**Product**
A six-axis robot arm with a laser line scanner on its tool flange, for measuring car parts in inspection cells.

**Who needs it**
Plants that run these cells and repair them with their own staff. They need fast, repeatable scans and short repairs.

**Volume**
- 800 a year.

**Performance**
- Wrist centre reaches at least 500 mm from the vertical axis.
- Payload: 6 kg in any wrist pose, 60 mm off the flange axis. 7 kg with the wrist within 45° of straight down, 75 mm off the axis. Centre of mass up to 50 mm in front of the flange.
- Every joint reaches at least 250°/s.
- Base turns at least ±150°. Wrist bends at least ±100° with the scanner fitted.
- Repeatability ±0.05 mm.
- Duty: two shifts a day.

**Size and mass**
- At most 50 kg with scanner and mounting parts.
- Shoulder and upper arm at most 240 mm wide, to pass between fixture posts.

**Must fit**
- Benches with four M6 threads on 212 × 182 mm.
- Pedestals with four M10 threads on a 160 mm square.
- Tools to ISO 9409-1-31.5-4-M5.
- Existing drive cabinet: 200 V servo supply, 24 V. Shop air at 6 bar.

**Services for other tools**
- Ten free wires of 1 A and air for three double-acting functions, available close to the wrist.

**Safety and environment**
- Holds its pose when power fails.
- Dry indoor workshop, IP40.
- A loaded run past the end of travel at full speed may cost a small spare part, but no main structural part.

**Repair**
- Wear parts and internal cables can be changed with the base bolted down.
- Joint positions survive a power cut.

## Design

The joints are J1 (base turn), J2 (shoulder), J3 (elbow), J4 (forearm roll), J5 (wrist bend) and J6 (flange).

**1. What the payload asks of each joint**

With links of 300 and 295 mm and a 40 mm elbow offset, the wrist centre reaches 300 + √(295² + 40²) = 598 mm. The flange is 80 mm further on. The worst static case is 7 kg, arm stretched, wrist 45° down:

- J2: lever 598 + 0.707 × (80 + 50 + 75) = 743 mm, so 51 N m from the payload. With the links I estimate 97 N m.
- J3: lever 443 mm, 30 N m. With the links about 41 N m.
- J4 and J5: 7 × 9.81 × 0.145 = 10 N m each.
- J6: 6 × 9.81 × 0.06 = 3.5 N m with its axis level; 7 × 9.81 × 0.075 × 0.707 = 3.6 N m at 45°.

Two shifts a day means these must lie under the continuous ratings, not the peaks.

**2. A shoulder and elbow held from both sides**

The upper arm could hang beside the shoulder on one reducer. The harness would then have to pass through that reducer's hollow shaft, whose large seal drags. J2 would keep (1.53 − 0.50) × 100 = 103 N m, too close to 97. Instead the upper arm stands between two cheeks and the elbow sits in a fork. One side has the reducer, the other a hollow steel trunnion in a 6810 bearing. Wires and hose pass through its 42 mm bore. The reducers get keyed 14 mm input shafts with small seals, and J2's drive gives (1.53 − 0.33) × 100 = 120 N m. I rate it at 110.

**3. Motors beside the gears, to stay within 240 mm**

J2's motor is 118 mm long with brake and encoder. In line with its gear, the shoulder would be about 114 + 55 + 118 = 287 mm wide. A toothed belt lets the motor lie across the shoulder's floor, 108 mm below J2. The shoulder is then 218 mm wide, from its transport screws to the far side of its skirt. J1, J3, J4 and J5 use belts too.

| Joint | Motor | Total ratio | Rated / peak, N m | Asked, N m | Speed |
|---|---|---|---|---|---|
| J1 | 400 W | 96 | 82 / 178 | acceleration only | 375°/s |
| J2 | 400 W | 120 | 110 / 204 | 97 | 300°/s |
| J3 | 200 W | 100 | 48 / 107 | 41 | 375°/s |
| J4 | 150 W | 78 | 18 / 50 | 10 | 410°/s |
| J5 | 100 W | 80 | 15 / 29 | 10 | 410°/s |
| J6 | 50 W | 50 | 3.7 / 12 | 3.6 | 660°/s |

J2 is the slowest: 6500 rpm / 120 allows 325°/s. All reducers are strain wave units with crossed roller bearings, chosen for low backlash. Their tilting capacity is to be confirmed with the supplier.

**4. No room for two motors in the forearm**

A J6 motor in the forearm would need a second belt and a bevel pair. Only 142 mm lie between the forearm's rear face and the wrist centre, and J5's motor sits in the middle of them. So J6's motor rides in the wrist body, directly on its gear. The price is a loop of moving leads: 190 mm long, twisted 130 / 0.19 = 684°/m at J5's limit.

**5. Getting the forearm into the elbow**

The forearm is built on the bench with J4's reducer and a hub plate, then slid into a 92 mm bore in the elbow's nose. Three M5 screws draw the plate against a web: 3 × 8 kN × 0.15 × 40.5 mm = 146 N m by friction, against J4's peak of 50.

**6. Wires and air through six joints**

- J1 and J4 have hollow reducers with a PTFE-coated tube inside that turns only with the joint, so the harness never touches the fast shaft.
- Valves in the base would send six hoses through J1 to J3. Three valves in the elbow need one 6 mm hose up to there. Six 3 mm hoses go on through J4.
- J4's bundle twists over a straight 229 mm: 270 / 0.229 = 1180°/m. That is hard on hoses and screened pairs, so I treat them as wear parts.
- The battery board sits behind the rear panel. Service loops let the panel come 100 mm off with everything plugged, so the encoders stay fed while one of the two cells is changed.

**7. Running past the end**

- J1: a lug on the shoulder bends a soft steel pin at about 12 kN. The pin is then renewed.
- J2 and J3: polyurethane pads, 14 × 28 × 6 mm, half a degree past each limit. One pad takes about 13 J, by estimate.
- J4 to J6 have software limits only.
- Every motor has a spring brake. J2's holds 1.3 × 1.2 × 100 = 156 N m.

**8. A scanner that comes off the flange**

Laser and camera sit 62 mm apart in one milled head. The camera leans 18°, so the two axes cross 62 / tan 18° = 191 mm ahead. A bush and a pin place the bracket on the standard flange, so the scanner returns to its place after another tool has been used.

**9. Making 800 a year**

- Seven main links and cheeks: sand-cast A356, T6, then milled. Cores give the closed hollow shapes that keep the mass down. The skirt's underside, the forearm's neck and the inside of its fork run close to other links, so they are milled.
- Eight covers: moulded ABS V0 with screw bosses. Their walls carry draft.
- Trunnions and flange: turned C45. Hub plates, tubes and input pulleys: turned 6061.
- Motor plates, panel, posts and mounting plate: laser-cut steel. Slots in the motor plates tension the belts.
- Scanner case: sawn 6063 extrusion.
- Bought: motors, reducers, belts, keyed pulleys, bearings, seals, valves, connectors and optics.

**10. Order of assembly**

1. Bolt J1's reducer under the shoulder and set both on the base. Add motor, belt and input pulley from below.
2. Place the upper arm beside the near cheek. Add the trunnion, then the separate drive cheek.
3. Build forearm and wrist on the bench and slide them into the elbow. Add valves and J4's motor.
4. Lower the elbow into the fork. Add J3's trunnion, reducer and hub plate.
5. Thread and tie the harness, then fit the J2, J3 and J5 motors, whose openings it needs.
6. Close panel, bottom and covers. Set the arm on its plate, fit the scanner and calibrate.

**11. Check against the brief**

- Reach 500 mm: met, 598.
- Payload: joint torques met by calculation, J6 with the least margin: 3.6 of 3.7 N m, though its motor could give (0.16 − 0.06) × 50 = 5 N m. How warm that motor gets in the closed wrist is still to be worked out and tested. The reducers' tilting capacity is to be confirmed.
- 250°/s: met, 300 at the slowest joint.
- Base ±150°: met, ±170°. With J2 past 120° the upper arm would meet the rear box unless J1 stayed within ±110°, so J2's travel ends at 114°. Its front pad stands half a degree further on, and the pad's 6 mm on a lever of 75 mm are 4.6°: even with the pad flattened, the arm stops at 119°.
- Wrist ±100° with scanner: missed as a general range. The scanner can meet the forearm from ±85°. With J6 turned aside it clears to ±110°. Its cable also cannot follow J5 and J6 to their ends together. The bracket must hold the scanner further forward, on a longer cable; the lengths are to be worked out and load J5 more.
- Repeatability: to be tested.
- IP40: missed as drawn. J5's 4 mm zero-pin hole opens into the fork cover when the wrist bends, and a 1 mm wire must be kept out. The hole needs a plug; the rest is to be tested.
- Two shifts: static loads lie under the rated torques, which for J1 to J5 follow from the motors. The life of reducers, bearings and belts must still be worked out from the duty cycle with their suppliers; harness life is to be tested.
- 50 kg: met, 39 kg by calculation.
- 240 mm width: met, 218.
- Bench, pedestal and flange: met. The mounting plate takes the bench's M6 pattern, the bare foot the 160 mm square.
- Cabinet and air supply: 200 V, 24 V and air come in through one rear connector and a 6 mm inlet. Whether the existing cabinet has six drives that give up to 2.6 A (8 A peak) and read these encoders is a question to the buyer, still open.
- Ten wires, three air functions: met, on top of the forearm.
- Holding without power: met by calculation, J2 156 against 97 N m. J1 to J5 are held through their belts, so a broken belt frees its joint. The arm can then drop, so the manual keeps people out of its reach unless it is propped, also for a belt change. It asks for new belts on J2 to J5, which carry weight, once a year; that interval is to be confirmed by test.
- Overrun: missed. J1's pin is to be tested. J2's castings meet above about a third of full speed. J3's two pads take 26 J, but the payload alone brings ½ × 7 × (0.443 × 6.54)² = 29 J, so its castings meet too. J4 to J6 have no hard stops. J2 to J5 need stops with a renewable part that bends or crushes, J2's for at least 3² × 13 = 117 J plus what motor and weight add while it yields, the others to be worked out. For a fixed stop, J4 must turn less than a full circle instead of 2 × 270 = 540°. J6 needs none: its ±360° take in every angle, so past them no castings can meet and only the tool's cable can tear.
- Repair with the base bolted down: met for the backup cells. Missed for J1's belt, which is reached from below, and for the main harness, which is tied to a post on the bottom cover. The base needs an opening on each side, as J1's motor plate has screws on both sides of the motor; their size is to be worked out with the base's stiffness, and the post must move to the base's wall. J1's and J4's belts also go round the harness, so that end must be unplugged. J6's moving leads are potted into its motor, so the two are changed together, with the base left bolted.
- Positions kept: met by the two cells.
- 800 a year: foundry, moulder and reducer supplier have yet to confirm that quantity.

Supply risks remain: J4's reducer is ordered with a wide hollow shaft, the lip seals are made to size, and the 17 × 36 mm camera is smaller than stock types.

The model that follows doesn't yet have the scanner's longer bracket and cable, the renewable stops of J2 to J5, the plug for J5's zero-pin hole, or the base's side openings with the post on its wall. Hold its release until all of them are made and proven.

design.py (build123d, millimetres) builds the pieces and their assembly, and ends with product, the parts list, where each made piece names the folder of its shop programs. Part 1 of 5:

FILE: design.py
"""Six-axis industrial arm with a laser line scanner.

Each link is drawn in its own frame: -x forward, -y the cable side, +y the belt side, z up with the upper arm upright and the forearm level.
"""
import functools
import math
from collections import namedtuple

from build123d import *


UP, DOWN, NEAR, FAR, FRONT, REAR = (0, 0, 1), (0, 0, -1), (0, -1, 0), (0, 1, 0), (-1, 0, 0), (1, 0, 0)
STAND = (Align.CENTER, Align.CENTER, Align.MIN)
HANG = (Align.CENTER, Align.CENTER, Align.MAX)


def ring(pcd, count, start=0.0):
    """Points on a bolt circle."""
    return [(pcd / 2 * math.cos(a), pcd / 2 * math.sin(a)) for a in (math.radians(start + 360 * k / count) for k in range(count))]


def corners(u, v):
    return [(u, v), (-u, v), (-u, -v), (u, -v)]


def about(centre, points):
    return [(centre[0] + u, centre[1] + v) for u, v in points]


def on_x(x, points):
    return [(x, y, z) for y, z in points]


def on_y(y, points):
    return [(x, y, z) for x, z in points]


def on_z(z, points):
    return [(x, y, z) for x, y in points]


def pitch_radius(teeth):
    return teeth * BELT_PITCH / (2 * math.pi)


def centres(belt):
    """Centre distance that a stock belt gives on its two pulleys."""
    free = belt.length - BELT_PITCH * (belt.driver + belt.driven) / 2
    return (free + math.sqrt(free ** 2 - 8 * (pitch_radius(belt.driven) - pitch_radius(belt.driver)) ** 2)) / 4


# Machined features. "up" points from the face toward the cutter.
Flat = namedtuple("Flat", "name up at width height radius rise turn", defaults=(0,))  # all is cleared to "rise" above this face
Bore = namedtuple("Bore", "name up at d depth fit rise", defaults=(False, 0))  # fit: H7, with a lead-in
Ring = namedtuple("Ring", "name up at inner outer rise")  # a face round a spigot, and the spigot's wall to "rise"
Back = namedtuple("Back", "name up at d way rise")  # round faces that look away from the cutter: a disc goes in at "way" and then sideways
Holes = namedtuple("Holes", "name up at d depth kind", defaults=("drill",))  # drill, tap, ream, or sink (for ISO 10642 of size d)
PITCH = {2: 0.4, 3: 0.5, 4: 0.7, 5: 0.8, 6: 1.0, 8: 1.25, 10: 1.5, 12: 1.0}  # M12 is the fine thread of fittings
CLEAR = {2: 2.2, 3: 3.4, 4: 4.5, 5: 5.5, 6: 6.6, 8: 9.0, 10: 11.0}
SINK, DRILL_POINT, TAP_RUNOUT, LEAD_IN, STOCK, PILOT_PLAY, PRESS = 2.24, 140, 2.5, 0.5, 2, 0.03, 0.02
CENTRE = [(0, 0)]

# ---------------------------------------------------------------- axes
J2_HEIGHT, UPPER_ARM, ELBOW_OFFSET, FOREARM, FLANGE = 335, 300, 40, 295, 80
POSE = dict(J1=0, J2=33, J3=131, J4=-8, J5=0, J6=8)  # J3 is 0 with the forearm in line with the upper arm
LIMITS = dict(J1=(-170, 170), J2=(-100, 114), J3=(-119, 166), J4=(-270, 270), J5=(-130, 130), J6=(-360, 360))
SCANNER_ASIDE = -105  # J6 at which the scanner's plug passes beside the fork

# ---------------------------------------------------------------- drives
Gear = namedtuple("Gear", "hub hub_length hub_pcd d length pcd bolts spigot cup shaft bore shaft_pcd")
SIZE_25 = Gear(90, 18, 77, 110, 38, 102, 12, 84, 62, 40, 29, 34.5)
SIZE_20 = Gear(74, 17, 62, 90, 35, 83, 8, 68, 50, 35, 24, 29.5)  # ordered with a wide hollow shaft
SOLID_25, SOLID_20 = (g._replace(shaft=14, bore=0) for g in (SIZE_25, SIZE_20))  # where no wire passes: a keyed shaft, whose small seal drags less
GEAR = dict(J1=SIZE_25, J2=SOLID_25, J3=SOLID_20, J4=SIZE_20)
SPIGOT, SHAFT_OUT, SOLID_OUT, BACK_PCD, HUB_WALL = 2, 12, 32, 48, 7
Key = namedtuple("Key", "side length sunk")  # DIN 6885 A; servo motors with an 8 mm shaft are sold with the 3 mm key
Frame = namedtuple("Frame", "side corner flange pcd screw pilot shaft key brake encoder holds plate")  # holds: the brake's N m
FRAME_60 = Frame(60, 7, 6, 70, 5, 50, 14, Key(5, 20, 3), 32, 16, 1.3, 4)
FRAME_38 = Frame(38, 3.5, 5, 45, 3, 30, 8, Key(3, 12, 1.8), 35, 22, 0.32, 3)
FLAT_BRAKE, FLAT_ENCODER = 14, 10  # where room is short; this encoder has the small frame's section, and its sockets in the side
SHORT_60, SHORT_38 = (f._replace(brake=FLAT_BRAKE, encoder=FLAT_ENCODER) for f in (FRAME_60, FRAME_38))
KEY_BACK, KEY_PLAY, J6_FLAT, LEAD_SLOT = 1, 0.2, 3.5, (7, 5)
Motor = namedtuple("Motor", "frame length shaft direct", defaults=(False,))  # direct: on its gear, with a flatted shaft and flying leads
MOTORS = dict(J1=Motor(SHORT_60, 70, 25), J2=Motor(FRAME_60, 70, 25), J3=Motor(FRAME_60, 48, 25),
              J4=Motor(FRAME_38, 58, 22), J5=Motor(SHORT_38, 46, 20), J6=Motor(SHORT_38, 32, 18, True))
SOCKET_APART, SOCKET_BLOCK = 7, 26
BELT_PITCH, PITCH_LINE, GROOVE_R, TOOTH_R = 5, 0.57, 1.6, 0.5  # HTD 5M: the groove is as deep as both radii together
Belt = namedtuple("Belt", "length driver driven width")
BELTS = dict(J1=Belt(275, 25, 30, 9), J2=Belt(365, 25, 30, 9), J3=Belt(480, 25, 25, 9), J4=Belt(175, 16, 25, 6), J5=Belt(220, 16, 16, 6))
Pulley = namedtuple("Pulley", "teeth width rim hub hub_length frame screw")  # teeth from z = 0 between two rims, then the hub
PULLEY_25, PULLEY_16 = Pulley(25, 10, 1, 28, 8, FRAME_60, (4, 5)), Pulley(16, 7, 0.5, 18, 5.5, FRAME_38, (3, 4))
WRIST_PULLEY = PULLEY_16._replace(rim=0, hub_length=6)  # driven pulleys have no rims, so that the belt slides on
SHOULDER_PULLEY, ELBOW_PULLEY = (PULLEY_25._replace(teeth=BELTS[j].driven, rim=0, hub_length=9) for j in ("J2", "J3"))
INPUT_SKIRT, INPUT_TOP, INPUT_SEAT, INPUT_SCREWS, RIM_OVER = 0.5, 10.5, 1.5, 5, 2  # from the end of the hollow shaft
BELT_PLANE = 17.5  # middle of the belt, from a gear's hub face
SLOT_TRAVEL = 2
Trunnion = namedtuple("Trunnion", "flange thick pcd screw pilot pilot_length neck shoulder seat length bore")
TRUNNION = Trunnion(73, 3, 64, 4, 55, 11, 54, 16, 50, 23.5, 42)
WRIST_TRUNNION = Trunnion(52, 2.5, 45, 3, 38, 6.5, 32, 7.5, 30, 12, 25)
SHIM = 0.5  # under each trunnion, picked from 0.3 to 0.7 so that its bearing takes no end load
BEARING_6810, BEARING_6706, LIP_SEAL = (50, 65, 7), (30, 37, 4), (54, 65, 4)
# J2 and J3 run onto bonded polyurethane pads between their castings, STOP_PAST degrees beyond each limit.
# Peak torque with weight and payload (300 and 150 N m) presses them with 10 and 2 MPa at most. Squeezed by 2 mm (100 MPa as bonded), each pad takes 13 J:
# on J2 that is a run-in at a third of full speed with the rated load. After that the castings meet, at J2's front by 119 degrees: past 120 the upper arm could reach the base's rear box.
# On J3 a pair takes 26 J, less than a loaded run-in at full speed brings: 26 kN on the pads, and 140 MPa in the upper arm's thickened wall and buttress under them (yield 180).
Stop = namedtuple("Stop", "angle at tilt")  # at: the places on the other link that strike; tilt: of that face, about y
STOP_PAD, STOP_PAST = (14, 28, 6), 0.5
J2_FRONT, J2_REAR = Stop(LIMITS["J2"][1] + STOP_PAST, [(-23, -9, 82)], 103), Stop(LIMITS["J2"][0] - STOP_PAST, [(64, 0, 104)], -90)
J3_FRONT = Stop(LIMITS["J3"][1] + STOP_PAST, [(-14.4, y, 160) for y in (-14.5, 14.5)], 117.5)
J3_REAR = Stop(LIMITS["J3"][0] - STOP_PAST, [(-131, y, 97.7) for y in (-15, 15)], 172)
# A pin through both links finds the zero of J2 to J5 (upper arm upright, forearm and wrist level). J1 has its marks, J6 the flange's pin.
ZERO_PIN, J2_ZERO, J3_ZERO, J4_ZERO, J5_ZERO = 4, (0, 46), (0, -44), -159, (-33, 0)
TUBE_FLANGE, TUBE_THICK, TUBE_OUT, TUBE_GAP, TUBE_WALL = 58, 3, 14, 0.5, 1.5
TIE_W, TIE_T, TIE_HEEL, TIE_FOOT, TIE_POST, TIE_SLOT, TIE_SLOT_Z = 9, 1.5, 6, 14, 18, (2.2, 4.6), 9.5
AXIS_FOOT = BACK_PCD / 2 - 6  # brings a 12 mm bundle onto the axis

# ---------------------------------------------------------------- mounting plate and base
PLATE, PLATE_R, PLATE_EDGE, BENCH_SCREW = (246, 216, 16), 8, 1, 25
FOOT, FOOT_R, FOOT_T, FOOT_SEAT = 200, 20, 14, 12
DIAMOND_PLAY = 0.03  # on lands 1.2 wide, this leaves the pins' distance free by 0.07 each way
FOOT_BOLTS, FOOT_PINS, FOOT_HOLES, FOOT_STUD = corners(80, 80), [(-66, 92), (-66, -92)], [(-59, 87), (-59, -87)], 50
BENCH_BOLTS, SPARE_HOLES = corners(106, 91), [(-107, 17), (-107, -17)]
BASE_R0, BASE_R1, BASE_TOP, BASE_WALL = 95, 104, 180.5, 8
BOX_END, BOX_HALF, BOX_Z0, BOX_Z1 = 146, 56, 6, 171
BOX_MID = (BOX_Z0 + BOX_Z1) / 2
J1_HUB = 138
J1_WEB, J1_BACK = J1_HUB - HUB_WALL, J1_HUB + SIZE_25.length
J1_MOTOR, J1_EARS, STANDOFF, J1_BOSS = (centres(BELTS["J1"]), 0), [(23, 52), (23, -52), (53, -42), (53, 42)], 25, 19
BOTTOM_D, BOTTOM_RECESS, BOTTOM_T, BOTTOM_SCREWS = 193, 5, 2, ring(184, 4, 60)
PANEL_T, PANEL_SCREWS = 3, [(y, z) for y in (-48, 48) for z in (19, BOX_MID, 158)]
MAIN_SOCKET, MAIN_CUTOUT, AIR_INLET = (-16, 43), (30, 44), (26, 33)
EARTH, BOND, LUG_T, TOOTHED_T = (48, 70), (126, 33, 56), 0.8, 0.5  # the earth lead outside, the socket's earth wire inside
MAIN_SCREWS = about(MAIN_SOCKET, corners(21, 28))
BOARD_AT, BOARD_SIZE, BOARD_HOLES, BOARD_T, SPACER = (0, 101), (76, 56), corners(33.5, 23.5), 1.6, 8
CELLS, HOLDER_PEGS = (-18, 0), [(23.2, -6), (-23.3, 6)]
CAP_AT, CAP_SIDE, CAP_HIGH, CAP_SEAT = (111, 136), 48, 12, -61
GATE_RELIEF, GATE_CORNER, GATE_DEPTH = (11, 4), 1.6, 0.8  # under each moulding's gate
SIGHT_HOLE, BELT_PORT, PORT_D, PANEL_HOLE = (100, 124), (38, 97, J1_HUB - BELT_PLANE), 14, 12.3
STOP_AT, BOX_PLUG, BOX_PAD, BASE_TIE, FOOT_MARK = (118, 0), (124, -23), BOX_Z1 + 1.5, (14, -64), -48
# The J1 stop is a soft steel pin that stands free in a well and bends at the mouth of its socket, at 230 N m: that limits the force on lug and socket to 12 kN.
# Stretched out with 7 kg at full speed, arm and drive bring 130 J, which bends it by 32 degrees and takes J1 on by 6. A bent pin is renewed.
STOP_D, STOP_TOP, STOP_WELL, STOP_MOUTH, STOP_SOCKET, STOP_PLAY = 14, 190, 27, 162, 27, 0.05
STOP_BOSS, STOP_SCREW = (44, 40, 130), (STOP_AT[0] + 22, 0, STOP_MOUTH - STOP_SOCKET + 3.5)  # length, width, underside
SOCKET_HIGH, HOOD_LENGTH, GLAND_LENGTH, PLUG_LENGTH, PLUG_BEND = 26, 58, 26, 33, 10

PLATE_CUTS = [
    Holes("bench bolts", UP, on_z(PLATE[2], BENCH_BOLTS), CLEAR[6], 17),
    Holes("spare holes", UP, on_z(PLATE[2], SPARE_HOLES), 8.5, 17),
    Holes("foot pins", UP, on_z(PLATE[2], FOOT_PINS), 6 - PRESS, 17, "ream"),
    Holes("foot studs", UP, on_z(PLATE[2], FOOT_BOLTS), 10, 20, "tap"),
]
BASE_CUTS = [
    Flat("foot", DOWN, (0, 0, 0), 220, 220, 0, STOCK),
    Bore("cover recess", DOWN, on_z(0, CENTRE), BOTTOM_D + 1, BOTTOM_RECESS),
    Bore("web", DOWN, on_z(J1_WEB - STOCK, CENTRE), SIZE_25.hub, STOCK),
    Bore("motor bosses", DOWN, on_z(J1_WEB - STANDOFF - STOCK, J1_EARS), J1_BOSS + 0.8, STOCK),
    Holes("foot bolts", DOWN, on_z(0, FOOT_BOLTS), 12, 15),
    Holes("foot pins", DOWN, on_z(0, FOOT_PINS), 6, 14, "ream"),
    Holes("spare pin holes", DOWN, on_z(0, FOOT_HOLES), 4, 14),
    Holes("cover screws", DOWN, on_z(BOTTOM_RECESS, BOTTOM_SCREWS), 4, 8, "tap"),
    Flat("rim", UP, (0, 0, BASE_TOP), 220, 220, 0, STOCK),
    Bore("J1 hub seat", UP, on_z(J1_HUB + 3, CENTRE), SIZE_25.hub, 3, True),
    Holes("J1 hub screws", UP, on_z(J1_HUB, ring(SIZE_25.hub_pcd, 12, 15)), CLEAR[4], 8),
    Holes("way for the tap", UP, on_z(J1_HUB + 3, J1_EARS), 6, 24),
    Holes("motor plate screws", UP, on_z(J1_HUB + 3 - 24, J1_EARS), 4, 13, "tap"),
    Bore("stop well", UP, on_z(BOX_PAD + 2, [STOP_AT]), STOP_WELL, BOX_PAD + 2 - STOP_MOUTH),
    Holes("stop socket", UP, on_z(STOP_MOUTH, [STOP_AT]), STOP_D, STOP_SOCKET, "ream"),
    Bore("plug seat", UP, on_z(BOX_PAD, [BOX_PLUG]), 12, BOX_PAD - BOX_Z1),
    Holes("box plug", UP, on_z(BOX_Z1, [BOX_PLUG]), 5, 10, "tap"),
    Flat("panel face", REAR, (BOX_END, 0, BOX_MID), 130, 180, 0, STOCK),
    Holes("panel and earth screws", REAR, on_x(BOX_END, [*PANEL_SCREWS, EARTH]), 4, 9, "tap"),
    Holes("stop screw", REAR, [STOP_SCREW], 4, 17, "tap"),
    Bore("earth face", REAR, [(BOND[0] + STOCK, *BOND[1:])], 16, STOCK),
    Holes("bonding screw", REAR, [BOND], 4, 9, "tap"),
    Flat("cap seat", NEAR, (CAP_AT[0], CAP_SEAT, CAP_AT[1]), 54, 58, 8.5, STOCK),
    Flat("gate relief", NEAR, (CAP_AT[0], CAP_SEAT + GATE_DEPTH, CAP_AT[1] - CAP_SIDE / 2 + 1.5), *GATE_RELIEF, GATE_CORNER, GATE_DEPTH),
    Holes("cap screw", NEAR, on_y(CAP_SEAT, [CAP_AT]), 5, 15, "tap"),
    Holes("sight hole", NEAR, on_y(CAP_SEAT, [SIGHT_HOLE]), 12, 15),
    Bore("port for the J1 belt's tension gauge", FAR, [BELT_PORT], PORT_D, 18),
    *[Flat("washer seat", (0, math.copysign(1, y), 0), (x * 1.1, y * 0.86, FOOT_SEAT + 7), 48, 14, 5.5, 32) for x, y in FOOT_BOLTS],
]

# ---------------------------------------------------------------- shoulder
# An outline is a row of circles (u, v, radius), counter-clockwise, joined by tangents; a negative radius is a hollow.
J2_AT = (0, J2_HEIGHT)
SKIRT_Z, SKIRT_EDGE, SHOULDER_FLOOR, LEDGE = BASE_TOP + 1, 5, 188, 190
DOME_R, DOME_TOP = 215, 231
CHEEK_IN, CHEEK_WALL, CHEEK_OUT, J2_HUB = 47, 57, 78, 55
DRIVE_FACE, J2_BACK = J2_HUB + HUB_WALL, J2_HUB - SIZE_25.length
# The near cheek tapers from its inner face to the skirt's rim; the cover's seat is cut out of it.
CHEEK_INNER = [(0, 335, 70), (-41, 188, 8), (64, 188, 8), (52, 236, 23)]
CHEEK_OUTER = [(0, 335, 63), (-27, 188, 8), (52, 188, 8), (39, 236, 23)]
CHEEK_BLEND, CHEEK_EDGE, SEAT_HORN = 13, 5, 226
DRIVE_CHEEK = [(0, 335, 71), (-77, 236, -18), (-76, 201, 5), (65, 197, 5)]
J2_LEAN = math.radians(17.5)
J2_MOTOR = (centres(BELTS["J2"]) * math.sin(J2_LEAN), J2_HEIGHT - centres(BELTS["J2"]) * math.cos(J2_LEAN))
J2_EARS = [(-12, 263), (-19, 216), (54, 266)]
# Six M6 of class 12.9 at 11 kN hold 420 N m by friction (0.15), twice J2's peak
CHEEK_BOLTS, CHEEK_DOWELS = [(-74, 199), (-45, 204), (-24, 206), (-6, 222), (-6, 248), (74, 199)], [(-60, 202), (-6, 235)]
PAD_Z, PAD_FACE, DOME_PLUG = 198, -106, (-31, 15, 227.5)
LUG_TIP, LUG_TOP, LUG_ROOT = 122, (197, 213), 78  # the lug meets the J1 stop 1.5 degrees past each limit
LUG = [(3 - LUG_TIP, 6.5, 3), (3 - LUG_TIP, -6.5, 3), (-109.5, -20, -8), (-97, -22, 3), (-LUG_ROOT, -10, 2), (-LUG_ROOT, 10, 2), (-97, 22, 3), (-109.5, 20, -8)]
J1_FLANGE = SIZE_25.d + 4
PAD_SCREWS, SHOULDER_TIE = [(-13, PAD_Z), (13, PAD_Z)], (-20, 264)

# A cover stands on the plane y = seam. steps: (height, inset) of its side; gate: the way to where it is gated; blend: the fillet between bosses and wall;
# nose: how much further its first circle is drawn in at the top; open: the screws' pockets run out through its side.
Cover = namedtuple("Cover", "outline seam depth steps crown screws seat wall gate ports blend nose open", defaults=((), 0, 0, False))
SHOULDER_COVER = Cover([(0, 335, 66), (-22, 241, 26), (35, 247, 32)], -CHEEK_OUT, 27, [(0, 0), (28, 14)], "dome",
                       [(0, 395.5), (-55, 360), (55, 360), (-54.5, 298), (61, 298), (-42.5, 240), (61, 243)], 3, 2.5, REAR, open=True)
# Its face is domed both ways: the radius across, the radius along, and the height where it stands out most.
# The foot is hardly drawn in; a flank cut from the lower front (its outline at the seam, and its lean) narrows the face downward.
COVER_DOME, COVER_FOOT, DOME_EDGE = (120, 800, 280), [(-20.5, 229, 13.4), (37, 235, 18.4)], 2
COVER_FLANK, FLANK_LEAN = [(-75, 278, 16), (-110, 305, 5), (-110, 190, 5), (-52, 190, 5)], 38
COVER_SEATS = [Flat("cover seat", NEAR, (9.5, -CHEEK_OUT, 258.8), 122, 90, 27, 28), Flat("cover face", NEAR, (5, -CHEEK_OUT, 326), 180, 184, 11, STOCK)]
DRIVE_COVER = Cover([(0, 335, 69.5), (-44, 200, 9), (60, 200, 9)], DRIVE_FACE, 35, [(0, 0), (18, 1.5), (37, 11)], "barrel",
                    [(0, 398.5), (-55, 367), (55, 367), (-59, 298), (63, 298), (-50.5, 228), (-8, 197)], 4, 2.5, DOWN, blend=0.9)
POCKET_D, POCKET_WALL, COVER_EDGE, KNEE_EDGE = 7.4, 1.6, 3.5, 4.5


def gate_relief(cover, inset=0.7):
    """: a pocket in the casting, under the stub that the gate leaves on the cover's rim."""
    u, _, v = cover.gate
    reach = max(x * u + z * v + r for x, z, r in cover.outline if r > 0)
    way = math.copysign(1, cover.seam)
    tips = [Vector(x, cover.seam - way * GATE_DEPTH, z) + Vector(cover.gate) * (r - inset) for x, z, r in cover.outline if abs(x * u + z * v + r - reach) < 0.01]
    return Flat("gate relief", (0, way, 0), tuple(sum(tips, Vector()) / len(tips)), *GATE_RELIEF[::1 if v else -1], GATE_CORNER, GATE_DEPTH)


SHOULDER_CUTS = [
    Flat("J1 flange face", DOWN, (0, 0, J1_BACK), 130, 130, 0, STOCK),
    Ring("skirt", DOWN, (0, 0, SKIRT_Z), J1_FLANGE, 2 * LUG_TIP + 2, SKIRT_Z - J1_BACK),
    Bore("J1 pilot", DOWN, on_z(J1_BACK, CENTRE), SIZE_25.spigot, 12.5, True),
    Holes("J1 flange screws", DOWN, on_z(J1_BACK, ring(SIZE_25.pcd, 12, 15)), 4, 15.5, "tap"),
    *COVER_SEATS,
    Bore("trunnion face", NEAR, on_y(-CHEEK_WALL - STOCK, [J2_AT]), 80, STOCK),
    Bore("trunnion seat", NEAR, on_y(-CHEEK_WALL, [J2_AT]), TRUNNION.pilot, 11, True),
    Holes("J2 zero pin", NEAR, on_y(-CHEEK_WALL - STOCK, about(J2_AT, [J2_ZERO])), ZERO_PIN, 13, "ream"),
    Holes("trunnion screws", NEAR, on_y(-CHEEK_WALL, about(J2_AT, ring(TRUNNION.pcd, 4, 45))), 4, 11.5, "tap"),
    Holes("cover screws", NEAR, on_y(-CHEEK_OUT, SHOULDER_COVER.screws), 3, 8.5, "tap"),
    gate_relief(SHOULDER_COVER),
    Bore("tie mount seat", NEAR, on_y(-CHEEK_WALL - STOCK, [SHOULDER_TIE]), 19, 1),
    Holes("tie mount", NEAR, on_y(-CHEEK_WALL - 1, [SHOULDER_TIE]), 3, 6.5, "tap"),
    Flat("transport pad", NEAR, (0, PAD_FACE, PAD_Z), 60, 30, 0, STOCK),
    Holes("transport screws", NEAR, on_y(PAD_FACE, PAD_SCREWS), 8, 14.5, "tap"),
    Holes("transport pin", NEAR, on_y(PAD_FACE, [(0, PAD_Z)]), 8, 10, "ream"),
    Flat("cheek joint", FAR, (0, CHEEK_IN, LEDGE + 45), 220, 90, 11, STOCK),
    Holes("cheek bolts", FAR, on_y(CHEEK_IN, CHEEK_BOLTS), 6, 14, "tap"),
    Holes("cheek dowels", FAR, on_y(CHEEK_IN, CHEEK_DOWELS), 6 - PRESS, 8, "ream"),
    Bore("plug seat", UP, [DOME_PLUG], 10, 0.5, False, 4),
    Holes("dome plug", UP, [DOME_PLUG], 4, 8, "tap"),
]
DRIVE_CHEEK_CUTS = [
    Flat("inner face", NEAR, (0, CHEEK_IN, 300), 200, 240, 0, STOCK),
    Flat("motor window", NEAR, (J2_MOTOR[0], DRIVE_FACE + 1, J2_MOTOR[1] + 1), 62, 64, 6.5, 16),
    Flat("relief for the folded forearm", NEAR, (-72, CHEEK_IN + 2, 355), 14, 50, 4.5, 2, -15),
    Bore("J2 hub seat", NEAR, on_y(CHEEK_IN, [J2_AT]), SIZE_25.hub, J2_HUB - CHEEK_IN, True),
    Holes("J2 hub screws", NEAR, on_y(J2_HUB, about(J2_AT, ring(SIZE_25.hub_pcd, 12, 15))), CLEAR[4], 9.5),
    Holes("dowels", NEAR, on_y(CHEEK_IN, CHEEK_DOWELS), 6.03, 9, "ream"),
    Flat("outer face", FAR, (0, DRIVE_FACE, 300), 200, 240, 0, STOCK),
    Bore("bolt heads", FAR, on_y(DRIVE_FACE, CHEEK_BOLTS), 11, 6.5),
    Holes("cheek bolts", FAR, on_y(DRIVE_FACE - 6.5, CHEEK_BOLTS), CLEAR[6], 9),
    Holes("motor plate screws", FAR, on_y(DRIVE_FACE, J2_EARS), 4, 10, "tap"),
    Holes("cover screws", FAR, on_y(DRIVE_FACE, DRIVE_COVER.screws), 3, 7.5, "tap"),
    gate_relief(DRIVE_COVER),
]

# ---------------------------------------------------------------- upper arm
J3_AT = (0, UPPER_ARM)
BARREL_R, BARREL_HALF, BARREL_WEB, ARM_WALL = 64, 45.5, 104, 5
FORK_IN, FORK_NEAR, J3_HUB = 54, 64, 61
FORK_FAR, J3_BACK = J3_HUB + HUB_WALL, J3_HUB - SIZE_20.length
# height, front, rear, half width, half width of the front face, where the front bevel meets the side
WAIST = [(30, -44, 55, 43, 28, -21), (52, -34, 56, 43, 27, -14), (74, -24, 56, 43, 26, -7), (94, -21, 59, 46, 26, -1),
         (108, -21, 62, 56, 27, 1), (124, -21, 65, 68, 29, -2), (146, -22, 66, 69, 34, -6), (184, -29, 66, 69, 46, -18)]
J3_TURN = -LIMITS["J3"][0] - 90  # crotch and motor lie along the elbow's top when it is folded right over
CROTCH = [(-44, 103), (-5, 178), (-1, 178), (79, 178 - 80 * math.tan(math.radians(J3_TURN)))]
# J3's front pads strike a solid ridge; its rear pads stand over the back wall, which is thickened on both sides
RIDGE = [(-24, 128), (-16, 128), (-11, 147), (0, 160), (22, 163), (22, 180), (-24, 180)]
BACK_FILL, BUTTRESS = [(44, 152), (55, 126), (55, 92), (70, 92), (70, 152)], [(58, 106), (64, 113), (71.5, 138), (71.5, 142), (58, 146)]
J3_LEAN = math.radians(8)
J3_MOTOR = (centres(BELTS["J3"]) * math.sin(J3_LEAN), UPPER_ARM - centres(BELTS["J3"]) * math.cos(J3_LEAN))
J3_EARS, J3_POCKET = [(-7, 149), (57, 102), (55, 153)], -29
HUB_PLATE_D, HUB_PLATE_T, HUB_PLATE_PILOT, HUB_PLATE_PCD = 108, 8, 92, 100
EDGE_BREAK, FORK_ROOT = 0.4, 190  # the faced edges beside the covers are broken; below its root the near prong runs into the waist
ARM_COVER = Cover([(1, 300, 61), (-7, 228, 50), (-66, 125, -62), (6, 125, 5), (59, 125, 5)], -FORK_NEAR, 34, [(0, 0), (2.5, 0.2), (36, 9.5)], "ramp",
                  [(3, 355), (-53, 309), (-51, 240), (-20, 180), (7, 128), (58, 128), (57, 180), (57, 244), (54, 316)], 4, 2.5, DOWN, open=True)
BELT_COVER = Cover([(0, 300, 62), (-6, 228, 50), (-58, 150, -39), (-7.5, 114.5, 11), (34, 92, 11), (59, 98, 11), (59.5, 134, 11)], FORK_FAR, 30, [(0, 0), (14, 0.8), (30, 9)], "flat",
                   [(0, 358.7), (-58.7, 300), (58.7, 300), (-50, 228), (58, 228), (-18, 164.5), (50, 88.2)], 4, 2.5, REAR, blend=0.8)
ARM_TIE, STRUT_AT, STRUT = (26, 200), (-5, 74), (9, 12)
STRAP_Z, STRAP, STRAP_SPAN, FORK_MARK = 179, (3.6, 1.2), (-37.5, 69), 28


def bearing_cuts(side):
    """Seat for the lip seal and the 6810 bearing in a barrel's cable side."""
    return [Bore("bearing seat", NEAR, on_y(-side, CENTRE), BEARING_6810[1] - PRESS, LIP_SEAL[2] + BEARING_6810[2], True),
            Bore("cable way", NEAR, on_y(-side + LIP_SEAL[2] + BEARING_6810[2], CENTRE), 61, 4.5)]


def gear_cuts(gear, side, back):
    """Recess, pilot and bolt circle for a gear in a barrel's belt side."""
    return [Bore("gear recess", FAR, on_y(side, CENTRE), gear.d + 2, side - back),
            Bore("gear pilot", FAR, on_y(back, CENTRE), gear.spigot, 10.5, True),
            Holes("gear flange screws", FAR, on_y(back, ring(gear.pcd, gear.bolts, 180 / gear.bolts)), 4, 11.5, "tap")]


UPPER_ARM_CUTS = [
    Flat("belt cover face", FAR, (0, FORK_FAR, 224), 150, 296, 0, 4),
    Flat("barrel end", FAR, (0, BARREL_HALF, 0), 144, 144, 72, STOCK),
    *gear_cuts(SIZE_25, BARREL_HALF, J2_BACK),
    Bore("hub plate recess", FAR, on_y(FORK_FAR, [J3_AT]), HUB_PLATE_D + 0.6, HUB_PLATE_T),
    Bore("hub plate pilot", FAR, on_y(FORK_FAR - HUB_PLATE_T, [J3_AT]), HUB_PLATE_PILOT, 7, True),
    Flat("motor window", FAR, (J3_MOTOR[0], FORK_FAR - 11.5, J3_MOTOR[1]), 63, 63, 6.5, 11.5, J3_TURN),
    Flat("motor pocket", FAR, (J3_MOTOR[0], J3_POCKET, J3_MOTOR[1]), 62.4, 62.4, 20, FORK_FAR - 11.5 - J3_POCKET, J3_TURN),
    Holes("hub plate screws", FAR, on_y(FORK_FAR - HUB_PLATE_T, about(J3_AT, ring(HUB_PLATE_PCD, 8, 22.5))), 4, 7.5, "tap"),
    Holes("motor plate screws", FAR, on_y(FORK_FAR, J3_EARS), 4, 9.5, "tap"),
    Holes("belt cover screws", FAR, on_y(FORK_FAR, BELT_COVER.screws), 3, 7.5, "tap"),
    gate_relief(BELT_COVER),
    Flat("cover face", NEAR, (0, -FORK_NEAR, 235), 150, 280, 0, 8),
    Flat("barrel end", NEAR, (0, -BARREL_HALF, 0), 144, 144, 72, STOCK),
    *bearing_cuts(BARREL_HALF),
    Bore("trunnion seat", NEAR, on_y(-FORK_NEAR, [J3_AT]), TRUNNION.pilot, 11, True),
    Holes("trunnion screws", NEAR, on_y(-FORK_NEAR, about(J3_AT, ring(TRUNNION.pcd, 4, 45))), 4, 11.5, "tap"),
    Holes("cover screws", NEAR, on_y(-FORK_NEAR, ARM_COVER.screws), 3, 7, "tap"),
    gate_relief(ARM_COVER),
    Holes("tie mount", NEAR, on_y(-FORK_NEAR, [ARM_TIE]), 3, 6.5, "tap"),
    Holes("J2 zero pin", NEAR, on_y(-BARREL_HALF, [J2_ZERO]), ZERO_PIN, 8, "ream"),
    Holes("J3 zero pin", NEAR, on_y(-FORK_NEAR, about(J3_AT, [J3_ZERO])), ZERO_PIN, 11, "ream"),
]

# ---------------------------------------------------------------- elbow
J4_AT = (0, ELBOW_OFFSET)
ELBOW_NOSE, ELBOW_HALF, ELBOW_R, ELBOW_WALL, NOSE_SWELL = -165, 52.5, 52, 4.5, (26, 95.5)
BELLY_R = ELBOW_R - 6
# x, half width, bottom, top, half width of the flat top, height of the shoulder
ELBOW = [(-169, 50, -10, 92, 29, 68), (-111, 51, -17, 99.5, 29, 75), (-80, 51.5, -19, 100, 28, 77), (-20, 51.5, -21, 100, 24, 68),
         (25, 51.5, -19, 101, 22, 63), (52, 49, -6, 101, 21, 62), (68, 44, 12, 97, 19, 62), (76, 38, 26, 91, 14, 62), (80, 30, 35, 84, 8, 61)]
CAP_SLOPE, CAP_HEIGHT, CAP_NOSE, CAP_WALL, CAP_FLOOR = 21, 68, -80, 2.5, 3
CAP_PLANE = Plane(origin=(0, 0, CAP_HEIGHT)).rotated((0, CAP_SLOPE, 0))
CAP_UP = tuple(CAP_PLANE.z_dir)
CAP_SCREWS, CAP_GATE = [(-70, -25), (-70, 25), (-5, -45), (-5, 45), (74, -22), (74, 22)], (28, 49)
# The forearm goes into the nose with the J4 gear on its hub plate. Three M5 of class 12.9 at 8 kN draw the plate against a web:
# they hold 145 N m by friction (0.15), three times J4's peak, and 480 N m of tilt. The bore takes the force across
J4_HUB, J4_PLATE_D, J4_PLATE_T, J4_PLATE_RIM, J4_WEB, J4_OPENING = -118, SIZE_20.d + 2, 12, 3, 7, 62
J4_SEAT, J4_BOLTS = J4_HUB + J4_PLATE_T, ring(81, 3, 30)
J4_MOTOR, J4_EARS, J4_STANDOFF = (0, ELBOW_OFFSET + centres(BELTS["J4"])), [(-24.5, 30.5), (24.5, 30.5)], 20  # the ears from J4's axis
TOP_PORT = (-100, 0, 101.5)  # a plugged hole over the J4 belt
# The folded arm hangs from an eye bolt DIN 580 M8 in the elbow's back. A driver reaches the hub plate's lowest screw through this thread
EYE_BOSS, EYE_D, EYE_THREAD = (64, 0, ELBOW_OFFSET + J4_BOLTS[2][1]), 22, (8, 26)
# Sub-base valves: exhaust, A, supply, B and exhaust lie in a row under the spool, and the two screws beside it
MANIFOLD_AT, MANIFOLD, MANIFOLD_SCREWS = (38, -10.5, 12), (36, 50, 22), [(13, 15), (-13, 11)]
VALVE, VALVE_ROW, VALVE_SHIFT, VALVE_SCREWS, VALVE_GRIP, PORT_PITCH, AIR_BORE = (80, 10, 20), (-19, -8.5, 2), -19, [(13.5, -3.3), (-13.5, 3.3)], 16, 4, 2.5
MANIFOLD_INLET, MANIFOLD_EXHAUST, OUTLET_Z = (-MANIFOLD[0] / 2, 18, 9), (MANIFOLD[0] / 2, 8, 17.5), (12.5, 4)
FITTING_HIGH, NIPPLE_LENGTH = 12, 20

ELBOW_CUTS = [
    Flat("barrel end", FAR, (0, ELBOW_HALF, 0), 120, 120, 0, STOCK),
    *gear_cuts(SIZE_20, ELBOW_HALF, J3_BACK),
    Flat("barrel end", NEAR, (0, -ELBOW_HALF, 0), 120, 120, 0, STOCK),
    *bearing_cuts(ELBOW_HALF),
    Holes("J3 zero pin", NEAR, on_y(-ELBOW_HALF, [J3_ZERO]), ZERO_PIN, 8, "ream"),
    Flat("nose", FRONT, (ELBOW_NOSE, 0, 43), 120, 130, 0, STOCK),
    Bore("J4 hub plate seat", FRONT, on_x(ELBOW_NOSE, [J4_AT]), J4_PLATE_D, J4_SEAT - ELBOW_NOSE, True),
    Back("screw seats behind the web", FRONT, on_x(J4_SEAT + J4_WEB, about(J4_AT, ring(42, 3, 30))), 50, (J4_SEAT, *J4_AT), STOCK),
    Holes("hub plate screws", FRONT, on_x(J4_SEAT, about(J4_AT, J4_BOLTS)), CLEAR[5], J4_WEB + 0.5),
    Holes("J4 zero pin", FAR, [(J4_ZERO, ELBOW[0][1], ELBOW_OFFSET)], ZERO_PIN, 6, "ream"),
    Flat("eye boss", REAR, EYE_BOSS, EYE_D + 2, EYE_D + 2, EYE_D / 2 + 1, 3 * STOCK),
    Holes("eye thread", REAR, [EYE_BOSS], *EYE_THREAD, "tap"),
    Bore("way for the exhaust", REAR, [tuple(Vector(MANIFOLD_AT) + MANIFOLD_EXHAUST + (NIPPLE_LENGTH + 4, 0, 0))], 10, 14),
    Flat("belt port", UP, TOP_PORT, 18, 18, 9, STOCK),
    Holes("belt port", UP, [TOP_PORT], 6, 7.5, "tap"),
    Flat("manifold seat", UP, MANIFOLD_AT, MANIFOLD[0] + 4, MANIFOLD[1] + 1, 6.5, STOCK),
    Holes("manifold screws", UP, on_z(MANIFOLD_AT[2], about(MANIFOLD_AT, MANIFOLD_SCREWS)), 4, 9.5, "tap"),
    Flat("cap face", CAP_UP, tuple(CAP_PLANE.from_local_coords((CAP_NOSE + 99.5, 0, 0))), 200, 140, 11, 4),
    Flat("gate relief", CAP_UP, tuple(CAP_PLANE.from_local_coords((*CAP_GATE, -GATE_DEPTH))), *GATE_RELIEF, GATE_CORNER, GATE_DEPTH),
    Holes("cap screws", CAP_UP, [tuple(CAP_PLANE.from_local_coords(p)) for p in on_z(0, CAP_SCREWS)], 3, 8.5, "tap"),
]

# ---------------------------------------------------------------- forearm, wrist and flange (origin at the wrist centre)
FORE_END, NECK_END = FOREARM + ELBOW_NOSE - 1.5, FOREARM + J4_HUB - SIZE_20.length
FORE_SIDE = [(0, 0, 40), (FORE_END - 4, -43, 4), (FORE_END - 4, 43, 4)]
FORE_NEAR, FORE_FAR, FORE_GAP, FORE_WALL, FORE_NOSE = 40, 36, 28.5, 4.5, 34
# The neck and the fork's inner faces are milled. Behind FORK_LAND those faces are cast back, 2.5 mm clear of the wrist
NECK_D, FORK_LAND, FORK_RELIEF, FORK_RAKE, FORK_SCOOP = SIZE_20.d + 1, 32, 30, 30, 29
FORE_PAD, USER_SOCKET, AIR_PORTS, NIPPLE = 47.5, (101, 0), [(x, y) for y in (-21, 21) for x in (84, 95, 106)], (123, 0)
USER_SCREWS, FORE_STUD = about(USER_SOCKET, corners(10.5, 10.5)), (34, 33, 41.5)
WRIST_TRUNNION_FACE, FORE_TIE, TOOL_SOCKET, TOOL_PLUG_TURN = -34.5, (42, -37, -8), (112, 0), 25
J5_MOTOR, J5_EARS, J5_OUTPUT, J5_PULLEY = (centres(BELTS["J5"]), 0), [(62, 27), (62, -27), (98, 0)], 24, 55.5
J5_GEAR = dict(output=44, output_pcd=23, body=52, d=66, pcd=59, seat=FORE_FAR - J5_OUTPUT, length=18)
FORK_COVER = Cover(FORE_SIDE, -FORE_NEAR, 11, [(0, 0.5), (5, 0.8), (11, 5)], "flat",
                   [(x, s * z) for x, z in ((121, 40.5), (55, 36), (17, 27), (-23, 21)) for s in (1, -1)], 6, 2.3, REAR, nose=11)
FORK_BELT_COVER = Cover(FORE_SIDE, FORE_FAR, 24, [(0, 0.5), (6.5, 0.8), (24, 5.5)], "flat",
                        [(x, s * z) for x, z in ((115, 40), (74, 38), (22, 35)) for s in (1, -1)], 4, 2.3, REAR, [TOOL_SOCKET], nose=13, open=True)  # the nose passes the drive cheek
WRIST_R, WRIST_HALF, NOSE_R, WRIST_FACE, ADAPTER_T = 29, 27.5, 27, -41, 5
J6_GEAR = dict(d=55, case=16, length=22, output=41, pilot=12)
J6_BOLTS = [p for a in (-14, 14) for p in ring(48, 4, a)]
J6_DOWELS, FLANGE_DOWEL = ring(47, 2, 90), ring(19, 1)
FLANGE_D, FLANGE_T, FLANGE_RECESS, FLANGE_PCD = 40, 12, (20, 6), 31.5  # ISO 9409-1-31.5-4-M5
FLANGE_THREADS, FLANGE_PIN = ring(FLANGE_PCD, 4, 45), ring(FLANGE_PCD, 1)
FLANGE_SCREWS = [ring(30, 1, a + b)[0] for a in (90, 180, 270) for b in (-14, 14)]

FOREARM_CUTS = [
    Flat("belt cover face", FAR, (45, FORE_FAR, 0), 2 * (FORE_END - 45) + 1, 130, 11, STOCK),
    Flat("nose of that face", FAR, (-25, FORE_FAR, 0), 50, 90, 11, STOCK),
    *[Flat("front of the neck", up, (FORE_END + 0.5 - 11, y, 0), 22, 90, 10.5, NECK_D / 2 + STOCK - abs(y)) for up, y in ((FAR, FORE_FAR), (NEAR, -FORE_NEAR))],
    Bore("J5 gear seat", FAR, on_y(FORE_FAR, CENTRE), J5_GEAR["body"], 8.5, True),
    Flat("motor window", FAR, (J5_MOTOR[0], 27, 0), 42, 41, 4.5, 9),
    Holes("J5 gear screws", FAR, on_y(FORE_FAR, ring(J5_GEAR["pcd"], 8, 22.5)), 3, 8.5, "tap"),
    Holes("motor plate screws", FAR, on_y(FORE_FAR, J5_EARS), 4, 9.5, "tap"),
    Holes("way to the tool socket", FAR, on_y(FORE_FAR, [TOOL_SOCKET]), 10, 9),
    Holes("J4 zero pin", FAR, [(FOREARM + J4_ZERO, NECK_D / 2, 0)], ZERO_PIN, 5, "ream"),
    Holes("belt cover screws", FAR, on_y(FORE_FAR, FORK_BELT_COVER.screws), 3, 9, "tap"),
    *[gate_relief(cover, 1.8) for cover in (FORK_BELT_COVER, FORK_COVER)],
    Flat("cover face", NEAR, (45, -FORE_NEAR, 0), 2 * (FORE_END - 45) + 1, 130, 11, STOCK),
    Flat("nose of that face", NEAR, (-25, -FORE_NEAR, 0), 50, 90, 11, STOCK),
    Bore("trunnion recess", NEAR, on_y(-FORE_NEAR, CENTRE), WRIST_TRUNNION.flange + 1.5, FORE_NEAR + WRIST_TRUNNION_FACE),
    Bore("trunnion seat", NEAR, on_y(WRIST_TRUNNION_FACE, CENTRE), WRIST_TRUNNION.pilot, 7, True),
    Holes("trunnion screws", NEAR, on_y(WRIST_TRUNNION_FACE, ring(WRIST_TRUNNION.pcd, 4, 45)), 3, 7, "tap"),
    Holes("cover screws", NEAR, on_y(-FORE_NEAR, FORK_COVER.screws), 3, 10.5, "tap"),
    Bore("tie mount seat", NEAR, [(FORE_TIE[0], -FORE_NEAR, FORE_TIE[2])], 19, FORE_NEAR + FORE_TIE[1]),
    Holes("tie mount", NEAR, [FORE_TIE], 3, 6.5, "tap"),
    Holes("J5 zero pin", NEAR, on_y(-FORE_NEAR, [J5_ZERO]), ZERO_PIN, 12.5, "ream"),
    Flat("J4 flange face", REAR, (NECK_END, 0, 0), 110, 110, 0, STOCK),
    Ring("neck", REAR, (FORE_END, 0, 0), NECK_D, 130, NECK_END - FORE_END),
    Bore("J4 pilot", REAR, on_x(NECK_END, CENTRE), SIZE_20.spigot, 10, True),
    Holes("J4 flange screws", REAR, on_x(NECK_END, ring(SIZE_20.pcd, 8, 22.5)), 4, 9, "tap"),
    Flat("inside of the fork", FRONT, (FORK_LAND + 1, 0, 0), 2 * FORE_GAP, 110, 10.5, FORK_LAND + 43),
    Flat("socket pad", UP, (104, 0, FORE_PAD), 60, 70, 0, STOCK),
    Bore("user socket", UP, on_z(FORE_PAD, [USER_SOCKET]), 18, 11),
    Holes("socket screws and plug", UP, on_z(FORE_PAD, [*USER_SCREWS, NIPPLE]), 3, 9.5, "tap"),
    Holes("air ports", UP, on_z(FORE_PAD, AIR_PORTS), 8, 11, "tap"),
    Bore("seat for a cable clip's screw", UP, [(*FORE_STUD[:2], FORE_STUD[2] + 1)], 6.5, 1),
    Holes("clip screw", UP, [FORE_STUD], 3, 7, "tap"),
]
WRIST_CUTS = [
    Flat("gear side", FAR, (0, WRIST_HALF, 0), 70, 70, 0, STOCK + 1),
    Bore("J5 output seat", FAR, on_y(WRIST_HALF, CENTRE), J5_GEAR["output"], WRIST_HALF - J5_OUTPUT, True),
    Flat("J6 face", FRONT, (WRIST_FACE, 0, 0), 70, 70, 0, STOCK + 1),
    Flat("motor pocket", FRONT, (16.5, 0, 0), 40, 40, 6.5, 16.5 - WRIST_FACE),
    Flat("bearing side", NEAR, (0, -WRIST_HALF, 0), 70, 70, 0, STOCK + 1),
    Bore("bearing seat", NEAR, on_y(-WRIST_HALF, CENTRE), BEARING_6706[1] - PRESS, BEARING_6706[2], True),
    Bore("cable way", NEAR, on_y(-WRIST_HALF + BEARING_6706[2], CENTRE), 35, 4.5),
    Holes("J6 gear screws", FRONT, on_x(WRIST_FACE, J6_BOLTS), 3, 10, "tap"),
    Holes("J6 dowels", FRONT, on_x(WRIST_FACE, J6_DOWELS), 3 - PRESS, 6, "ream"),
    Holes("J5 zero pin", NEAR, on_y(-WRIST_HALF, [J5_ZERO]), ZERO_PIN, 4.5, "ream"),
    Holes("J5 output screws", NEAR, on_y(20, ring(J5_GEAR["output_pcd"], 6)), 4, 4.5, "sink"),
]

# ---------------------------------------------------------------- scanner (its own z is the way it looks)
SCANNER, SCANNER_WALL, SCANNER_AT, LID_T, HEAD_T, HEAD_BLOCK = (116, 48, 67), 3, (-88, 0, 52), 3, 9, (96, 26, 16)
CASE_SCREWS, SCANNER_SOCKET = corners(53.5, 19.5), (-38, -3)
LASER_AT, LASER, CAMERA_AT, CAMERA, CAMERA_TILT, OPTICS_BACK, WINDOW = -36, (12, 35), 26, (17, 36), 18, 6, (24, 2)
SCAN_BOARD_AT, SCAN_BOARD, SCAN_BOARD_HOLES = (18, 0), (56, 36), corners(24, 14)
SHEET_T, TAB_HALF, TAB_END, WEB_TOP, WEB_END = 2, 32, -28, -72, -178
TAB_ROOT, BUSH_D = -FLANGE - 3 * SHEET_T, 10
BRACKET_CUTS = [Holes("centring bush", FRONT, on_x(-FLANGE - SHEET_T, CENTRE), BUSH_D, SHEET_T + 1, "ream"),
                Holes("tool pin", FRONT, on_x(-FLANGE - SHEET_T, FLANGE_PIN), 5 + PILOT_PLAY, SHEET_T + 1, "ream")]
CLAMP_RODS, CLAMP_BOLT = [(-81, -53), (-81, 53)], (SCANNER_AT[0] - SCANNER[2] - HEAD_T / 2, 0)
WEB_Z, CLAMP_Z = SCANNER_AT[2] - SCANNER[1] / 2 - SHEET_T, SCANNER_AT[2] + SCANNER[1] / 2
LASER_SEAT, CAMERA_SEAT = Pos(LASER_AT, 0, HEAD_T), Pos(CAMERA_AT, 0, HEAD_T) * Rot(0, -CAMERA_TILT, 0)
OPTICS_SCREWS = [tuple((place * Pos(0, HEAD_BLOCK[1] / 2, -19)).position) for place in (LASER_SEAT, CAMERA_SEAT)]
HEAD_CUTS = [
    Bore("laser seat", UP, [(LASER_AT, 0, HEAD_T)], LASER[0], HEAD_T + HEAD_BLOCK[2] + 1, True),
    Bore("windows", UP, on_z(HEAD_T, [(LASER_AT, 0), (CAMERA_AT, 0)]), WINDOW[0] + 0.2, WINDOW[1]),
    Holes("case screws", UP, on_z(HEAD_T, CASE_SCREWS), 3, HEAD_T + 1, "sink"),
    *[Holes("clamp bolt", up, [(0, up[1] * SCANNER[1] / 2, HEAD_T / 2)], CLEAR[4], SCANNER[1] / 2 + 0.5) for up in (FAR, NEAR)],
    Holes("set screws", FAR, OPTICS_SCREWS, 3, 8, "tap"),
    Holes("camera seat", tuple(Plane(CAMERA_SEAT).z_dir), [tuple((CAMERA_SEAT * Pos(0, 0, 3)).position)], CAMERA[0], 33, "ream"),
]
OUTLETS = [(MANIFOLD_INLET[0], y, z) for y in VALVE_ROW for z in OUTLET_Z]
GALLERIES = on_y(-MANIFOLD[1] / 2, [(0, MANIFOLD_INLET[2]), (-2 * PORT_PITCH, MANIFOLD_EXHAUST[2]), (2 * PORT_PITCH, MANIFOLD_EXHAUST[2])])

MANIFOLD_CUTS = [
    Holes("screws", UP, on_z(MANIFOLD[2], MANIFOLD_SCREWS), CLEAR[4], MANIFOLD[2] + 0.5),
    Holes("valve screws", UP, on_z(MANIFOLD[2], [p for y in VALVE_ROW for p in about((0, y), VALVE_SCREWS)]), 2, 5, "tap"),
    *[Holes(name, UP, on_z(MANIFOLD[2], [(k * PORT_PITCH, y) for k in places for y in VALVE_ROW]), AIR_BORE, MANIFOLD[2] - z + 0.5)
      for name, places, z in (("exhaust ports", (-2, 2), MANIFOLD_EXHAUST[2]), ("A ports", (-1,), OUTLET_Z[0]), ("supply ports", (0,), MANIFOLD_INLET[2]), ("B ports", (1,), OUTLET_Z[1]))],
    Holes("supply gallery", NEAR, GALLERIES[:1], 3.3, MANIFOLD[1] / 2 + MANIFOLD_INLET[1] + 0.5),
    Holes("exhaust galleries", NEAR, GALLERIES[1:], 3.3, MANIFOLD[1] / 2 + MANIFOLD_EXHAUST[1] + 1),
    Holes("gallery plugs", NEAR, GALLERIES, 4, 5.5, "tap"),
    *[Holes(name, FRONT, at, 3, MANIFOLD[0] / 2 + k * PORT_PITCH + 0.5) for name, at, k in (("A outlets", OUTLETS[::2], -1), ("inlet", [MANIFOLD_INLET], 0), ("B outlets", OUTLETS[1::2], 1))],
    Holes("fittings", FRONT, [MANIFOLD_INLET, *OUTLETS], 5, 5.5, "tap"),
    Holes("exhaust", REAR, [MANIFOLD_EXHAUST], 3, MANIFOLD[0] / 2 + 2 * PORT_PITCH + 0.5),
    Holes("exhaust nipple", REAR, [MANIFOLD_EXHAUST], 5, 5.5, "tap"),
]

# ---------------------------------------------------------------- motor mounts: shaft direction, middle of the flange, plate screws, the belt's other end
Mount = namedtuple("Mount", "up at ears toward turn ear", defaults=(0, 13))
J1_FACE, J4_FACE = J1_WEB - STANDOFF - FRAME_60.plate, J4_SEAT + J4_STANDOFF + FRAME_38.plate
# Wide ears on cast bosses lead J1's 40 W of loss into the base (1.1 W/K), aluminium spacers J4's 19 W into its hub plate (0.4 W/K): they run 36 and 48 K above them.
MOUNTS = dict(
    J1=Mount(UP, *on_z(J1_FACE, [J1_MOTOR]), on_z(J1_FACE, J1_EARS), *on_z(J1_FACE, CENTRE), -90, 28),
    J2=Mount(FAR, *on_y(DRIVE_FACE, [J2_MOTOR]), on_y(DRIVE_FACE, J2_EARS), *on_y(DRIVE_FACE, [J2_AT]), ear=20),
    J3=Mount(FAR, *on_y(FORK_FAR, [J3_MOTOR]), on_y(FORK_FAR, J3_EARS), *on_y(FORK_FAR, [J3_AT]), J3_TURN),
    J4=Mount(FRONT, *on_x(J4_FACE, [J4_MOTOR]), on_x(J4_FACE, about(J4_AT, J4_EARS)), *on_x(J4_FACE, [J4_AT]), ear=14),
    J5=Mount(FAR, *on_y(FORE_FAR, [J5_MOTOR]), on_y(FORE_FAR, J5_EARS), *on_y(FORE_FAR, CENTRE)))


# ---------------------------------------------------------------- frames in the pose
def j2_swing(angle):
    return Pos(0, 0, J2_HEIGHT) * Rot(0, -angle, 0)


def j3_swing(angle):
    return Pos(0, 0, UPPER_ARM) * Rot(0, 90 - angle, 0)


BENCH = Pos(0, 0, BENCH_SCREW - PLATE[2] - 1.6)  # the bench screws reach below the plate
BASE = BENCH * Pos(0, 0, PLATE[2])
ARM = BASE * j2_swing(POSE["J2"])
ELB = ARM * j3_swing(POSE["J3"])
FORE = ELB * Pos(-FOREARM, 0, ELBOW_OFFSET) * Rot(POSE["J4"], 0, 0)
WRIST = FORE * Rot(0, -POSE["J5"], 0)
TOOL = WRIST * Rot(POSE["J6"], 0, 0)


# ================================================================ ways of drawing
def facing(up, origin=(0, 0, 0)):
    """The plane at origin that looks along up; its x follows the piece's x, or y where it looks along x."""
    z = Vector(up)
    x = Vector(0, 1, 0) if abs(z.X) > 0.99 else Vector(1, 0, 0)
    return Plane(origin=origin, x_dir=x - z * x.dot(z), z_dir=z)


def seats(up, points):
    return [facing(up, p).location for p in points]


def seat(up, *point):
    return facing(up, point).location


def side(y):
    """The side view's plane, moved to y."""
    return Plane.XZ.offset(-y)


def outline(circles, inset=0.0, least=1.5):
    """The face inside tangents and arcs round the circles, drawn in by inset; corners keep the least radius."""
    normals = []
    for (u0, v0, r0), (u1, v1, r1) in zip(circles, circles[1:] + circles[:1]):
        normals.append(math.atan2(v1 - v0, u1 - u0) - math.acos((r0 - r1) / math.hypot(u1 - u0, v1 - v0)))
    arcs = []
    for k, (u, v, r) in enumerate(circles):
        start = normals[k - 1]
        sweep = (normals[k] - start) % math.tau - (math.tau if r < 0 else 0)
        radius = max(r - inset, least) if r > 0 else r - inset
        shift = (r - inset - radius) / math.cos(sweep / 2) if radius != r - inset else 0
        u, v = u + shift * math.cos(start + sweep / 2), v + shift * math.sin(start + sweep / 2)
        arcs.append([(u + radius * math.cos(start + sweep * t), v + radius * math.sin(start + sweep * t)) for t in (0, 0.5, 1)])
    return Face(Wire([e for a, b in zip(arcs, arcs[1:] + arcs[:1]) for e in (Edge.make_three_point_arc(*a), Edge.make_line(a[2], b[0]))]))


def even(rows, count):
    """Rows at even steps, on curves that pass through the given ones without overshoot."""
    steps = [math.hypot(b[0] - a[0], max(abs(v - u) for u, v in zip(a[1:], b[1:]))) for a, b in zip(rows, rows[1:])]
    rates = [[(v - u) / h for u, v in zip(a, b)] for a, b, h in zip(rows, rows[1:], steps)]
    slopes = [rates[0], *([2 * p * q / (p + q) if p * q > 0 else 0 for p, q in zip(a, b)] for a, b in zip(rates, rates[1:])), rates[-1]]
    out = []
    for i in range(count):
        s, k = i * sum(steps) / (count - 1), 0
        while k < len(steps) - 1 and s > steps[k]:
            s, k = s - steps[k], k + 1
        t, h = s / steps[k], steps[k]
        out.append([(1 + 2 * t) * (1 - t) ** 2 * a + t * (1 - t) ** 2 * h * p + t * t * (3 - 2 * t) * b + t * t * (t - 1) * h * q
                    for a, b, p, q in zip(rows[k], rows[k + 1], slopes[k], slopes[k + 1])])
    return out


def lofted(faces, ruled=False):
    return Solid.make_loft([f.outer_wire() for f in faces], ruled)


def turned(profile):
    """A solid of revolution about z from (radius, z) corners."""
    with BuildPart() as body:
        with BuildSketch(Plane.XZ):
            Polygon(*profile, align=None)
        revolve(axis=Axis.Z)
    return body.part


def tube(bore, d, length):
    return turned([(bore / 2, 0), (d / 2, 0), (d / 2, length), (bore / 2, length)])


def rim(faces):
    """The edges round a patch of faces."""
    edges = [e for face in faces for e in face.edges()]
    return [e for e in edges if sum(e.is_same(other) for other in edges) == 1]


def blended(body, other, radius):
    """Two bodies as one, with a fillet where they meet."""
    with BuildPart() as joined:
        add(body)
        add(other)
        fillet([e for e in joined.edges() if all(part.shell().distance_to(e @ 0.5) < 1e-3 for part in (body, other))], radius)
    return joined.part


def boss(up, points, d, height, mode=Mode.ADD):
    """Cylinders that rise from the points along up, in the part being built."""
    with Locations(*seats(up, points)):
        Cylinder(d / 2, height, align=STAND, mode=mode)


def pad(up, point, width, height, radius, rise, mode=Mode.ADD, turn=0):
    """A block with round corners that rises from the point along up, in the part being built."""
    with BuildSketch(facing(up, point)) as sketch:
        if radius == 0:
            Rectangle(width, height)
        elif 2 * radius == width == height:
            Circle(radius)
        else:
            RectangleRounded(width, height, radius, turn)
    extrude(sketch.sketch, rise, dir=up, mode=mode)


def drilled(hole):
    """Diameter and full depth of the drill that starts a hole."""
    if hole.kind == "tap":
        return round(hole.d - PITCH[hole.d] + 0.001, 1), hole.depth + TAP_RUNOUT * PITCH[hole.d]
    if hole.kind == "ream":
        return round(hole.d - 0.2, 1), hole.depth + 1
    return (CLEAR[hole.d] if hole.kind == "sink" else hole.d), hole.depth


def cutter(cut):
    """The room that one bore or hole takes, with its mouth at the origin."""
    r = cut.d / 2
    if isinstance(cut, Bore):
        mouth = [(r + LEAD_IN + 0.5, 0.5), (r, -LEAD_IN)] if cut.fit else [(r, cut.rise + 0.5)]
        return turned([(0, mouth[0][1]), *mouth, (r, -cut.depth), (0, -cut.depth)])
    d, depth = drilled(cut)
    mouth = {"drill": [(r, 0.5)], "sink": [(SINK * r + 0.5, 0.5), (d / 2, d / 2 - SINK * r)]}.get(cut.kind, [(r, 0.5), (r, -cut.depth), (d / 2, -cut.depth)])
    return turned([(0, 0.5), *mouth, (d / 2, -depth), (0, -depth - d / 2 / math.tan(math.radians(DRILL_POINT / 2)))])


def machine(cuts):
    """Takes faces, bores and holes out of the part being built."""
    tools = {Bore: [], Holes: []}
    for cut in cuts:
        if isinstance(cut, Flat):
            pad(cut.up, cut.at, cut.width, cut.height, cut.radius, cut.rise + 0.5, Mode.SUBTRACT, cut.turn)
        elif isinstance(cut, Back):
            boss(-Vector(cut.up), cut.at, cut.d, cut.rise + 0.5, Mode.SUBTRACT)
        elif isinstance(cut, Ring):
            add(seat(cut.up, *cut.at) * tube(cut.inner, cut.outer, cut.rise + 0.5), mode=Mode.SUBTRACT)
        else:
            tool = cutter(cut)
            tools[type(cut)] += [place * tool for place in seats(cut.up, cut.at)]
    for group in filter(None, tools.values()):
        add(group, mode=Mode.SUBTRACT)


def machined(blank, cuts):
    with BuildPart() as piece:
        add(blank)
        machine(cuts)
    return piece.part


def pad_seats(stop, swing, turn=0):
    """Where a stop's pads lie, with z toward the link that strikes; swing carries that link's frame into the one that holds them."""
    return [swing(stop.angle) * Pos(at) * Rot(0, stop.tilt, 0) * Pos(0, 0, -STOP_PAD[2]) * Rot(0, 0, turn) for at in stop.at]


SHOULDER_PADS, ARM_PADS = pad_seats(J2_FRONT, j2_swing) + pad_seats(J2_REAR, j2_swing), pad_seats(J3_REAR, j3_swing)
ELBOW_PADS = pad_seats(J3_FRONT, lambda angle: j3_swing(angle).inverse(), 90)
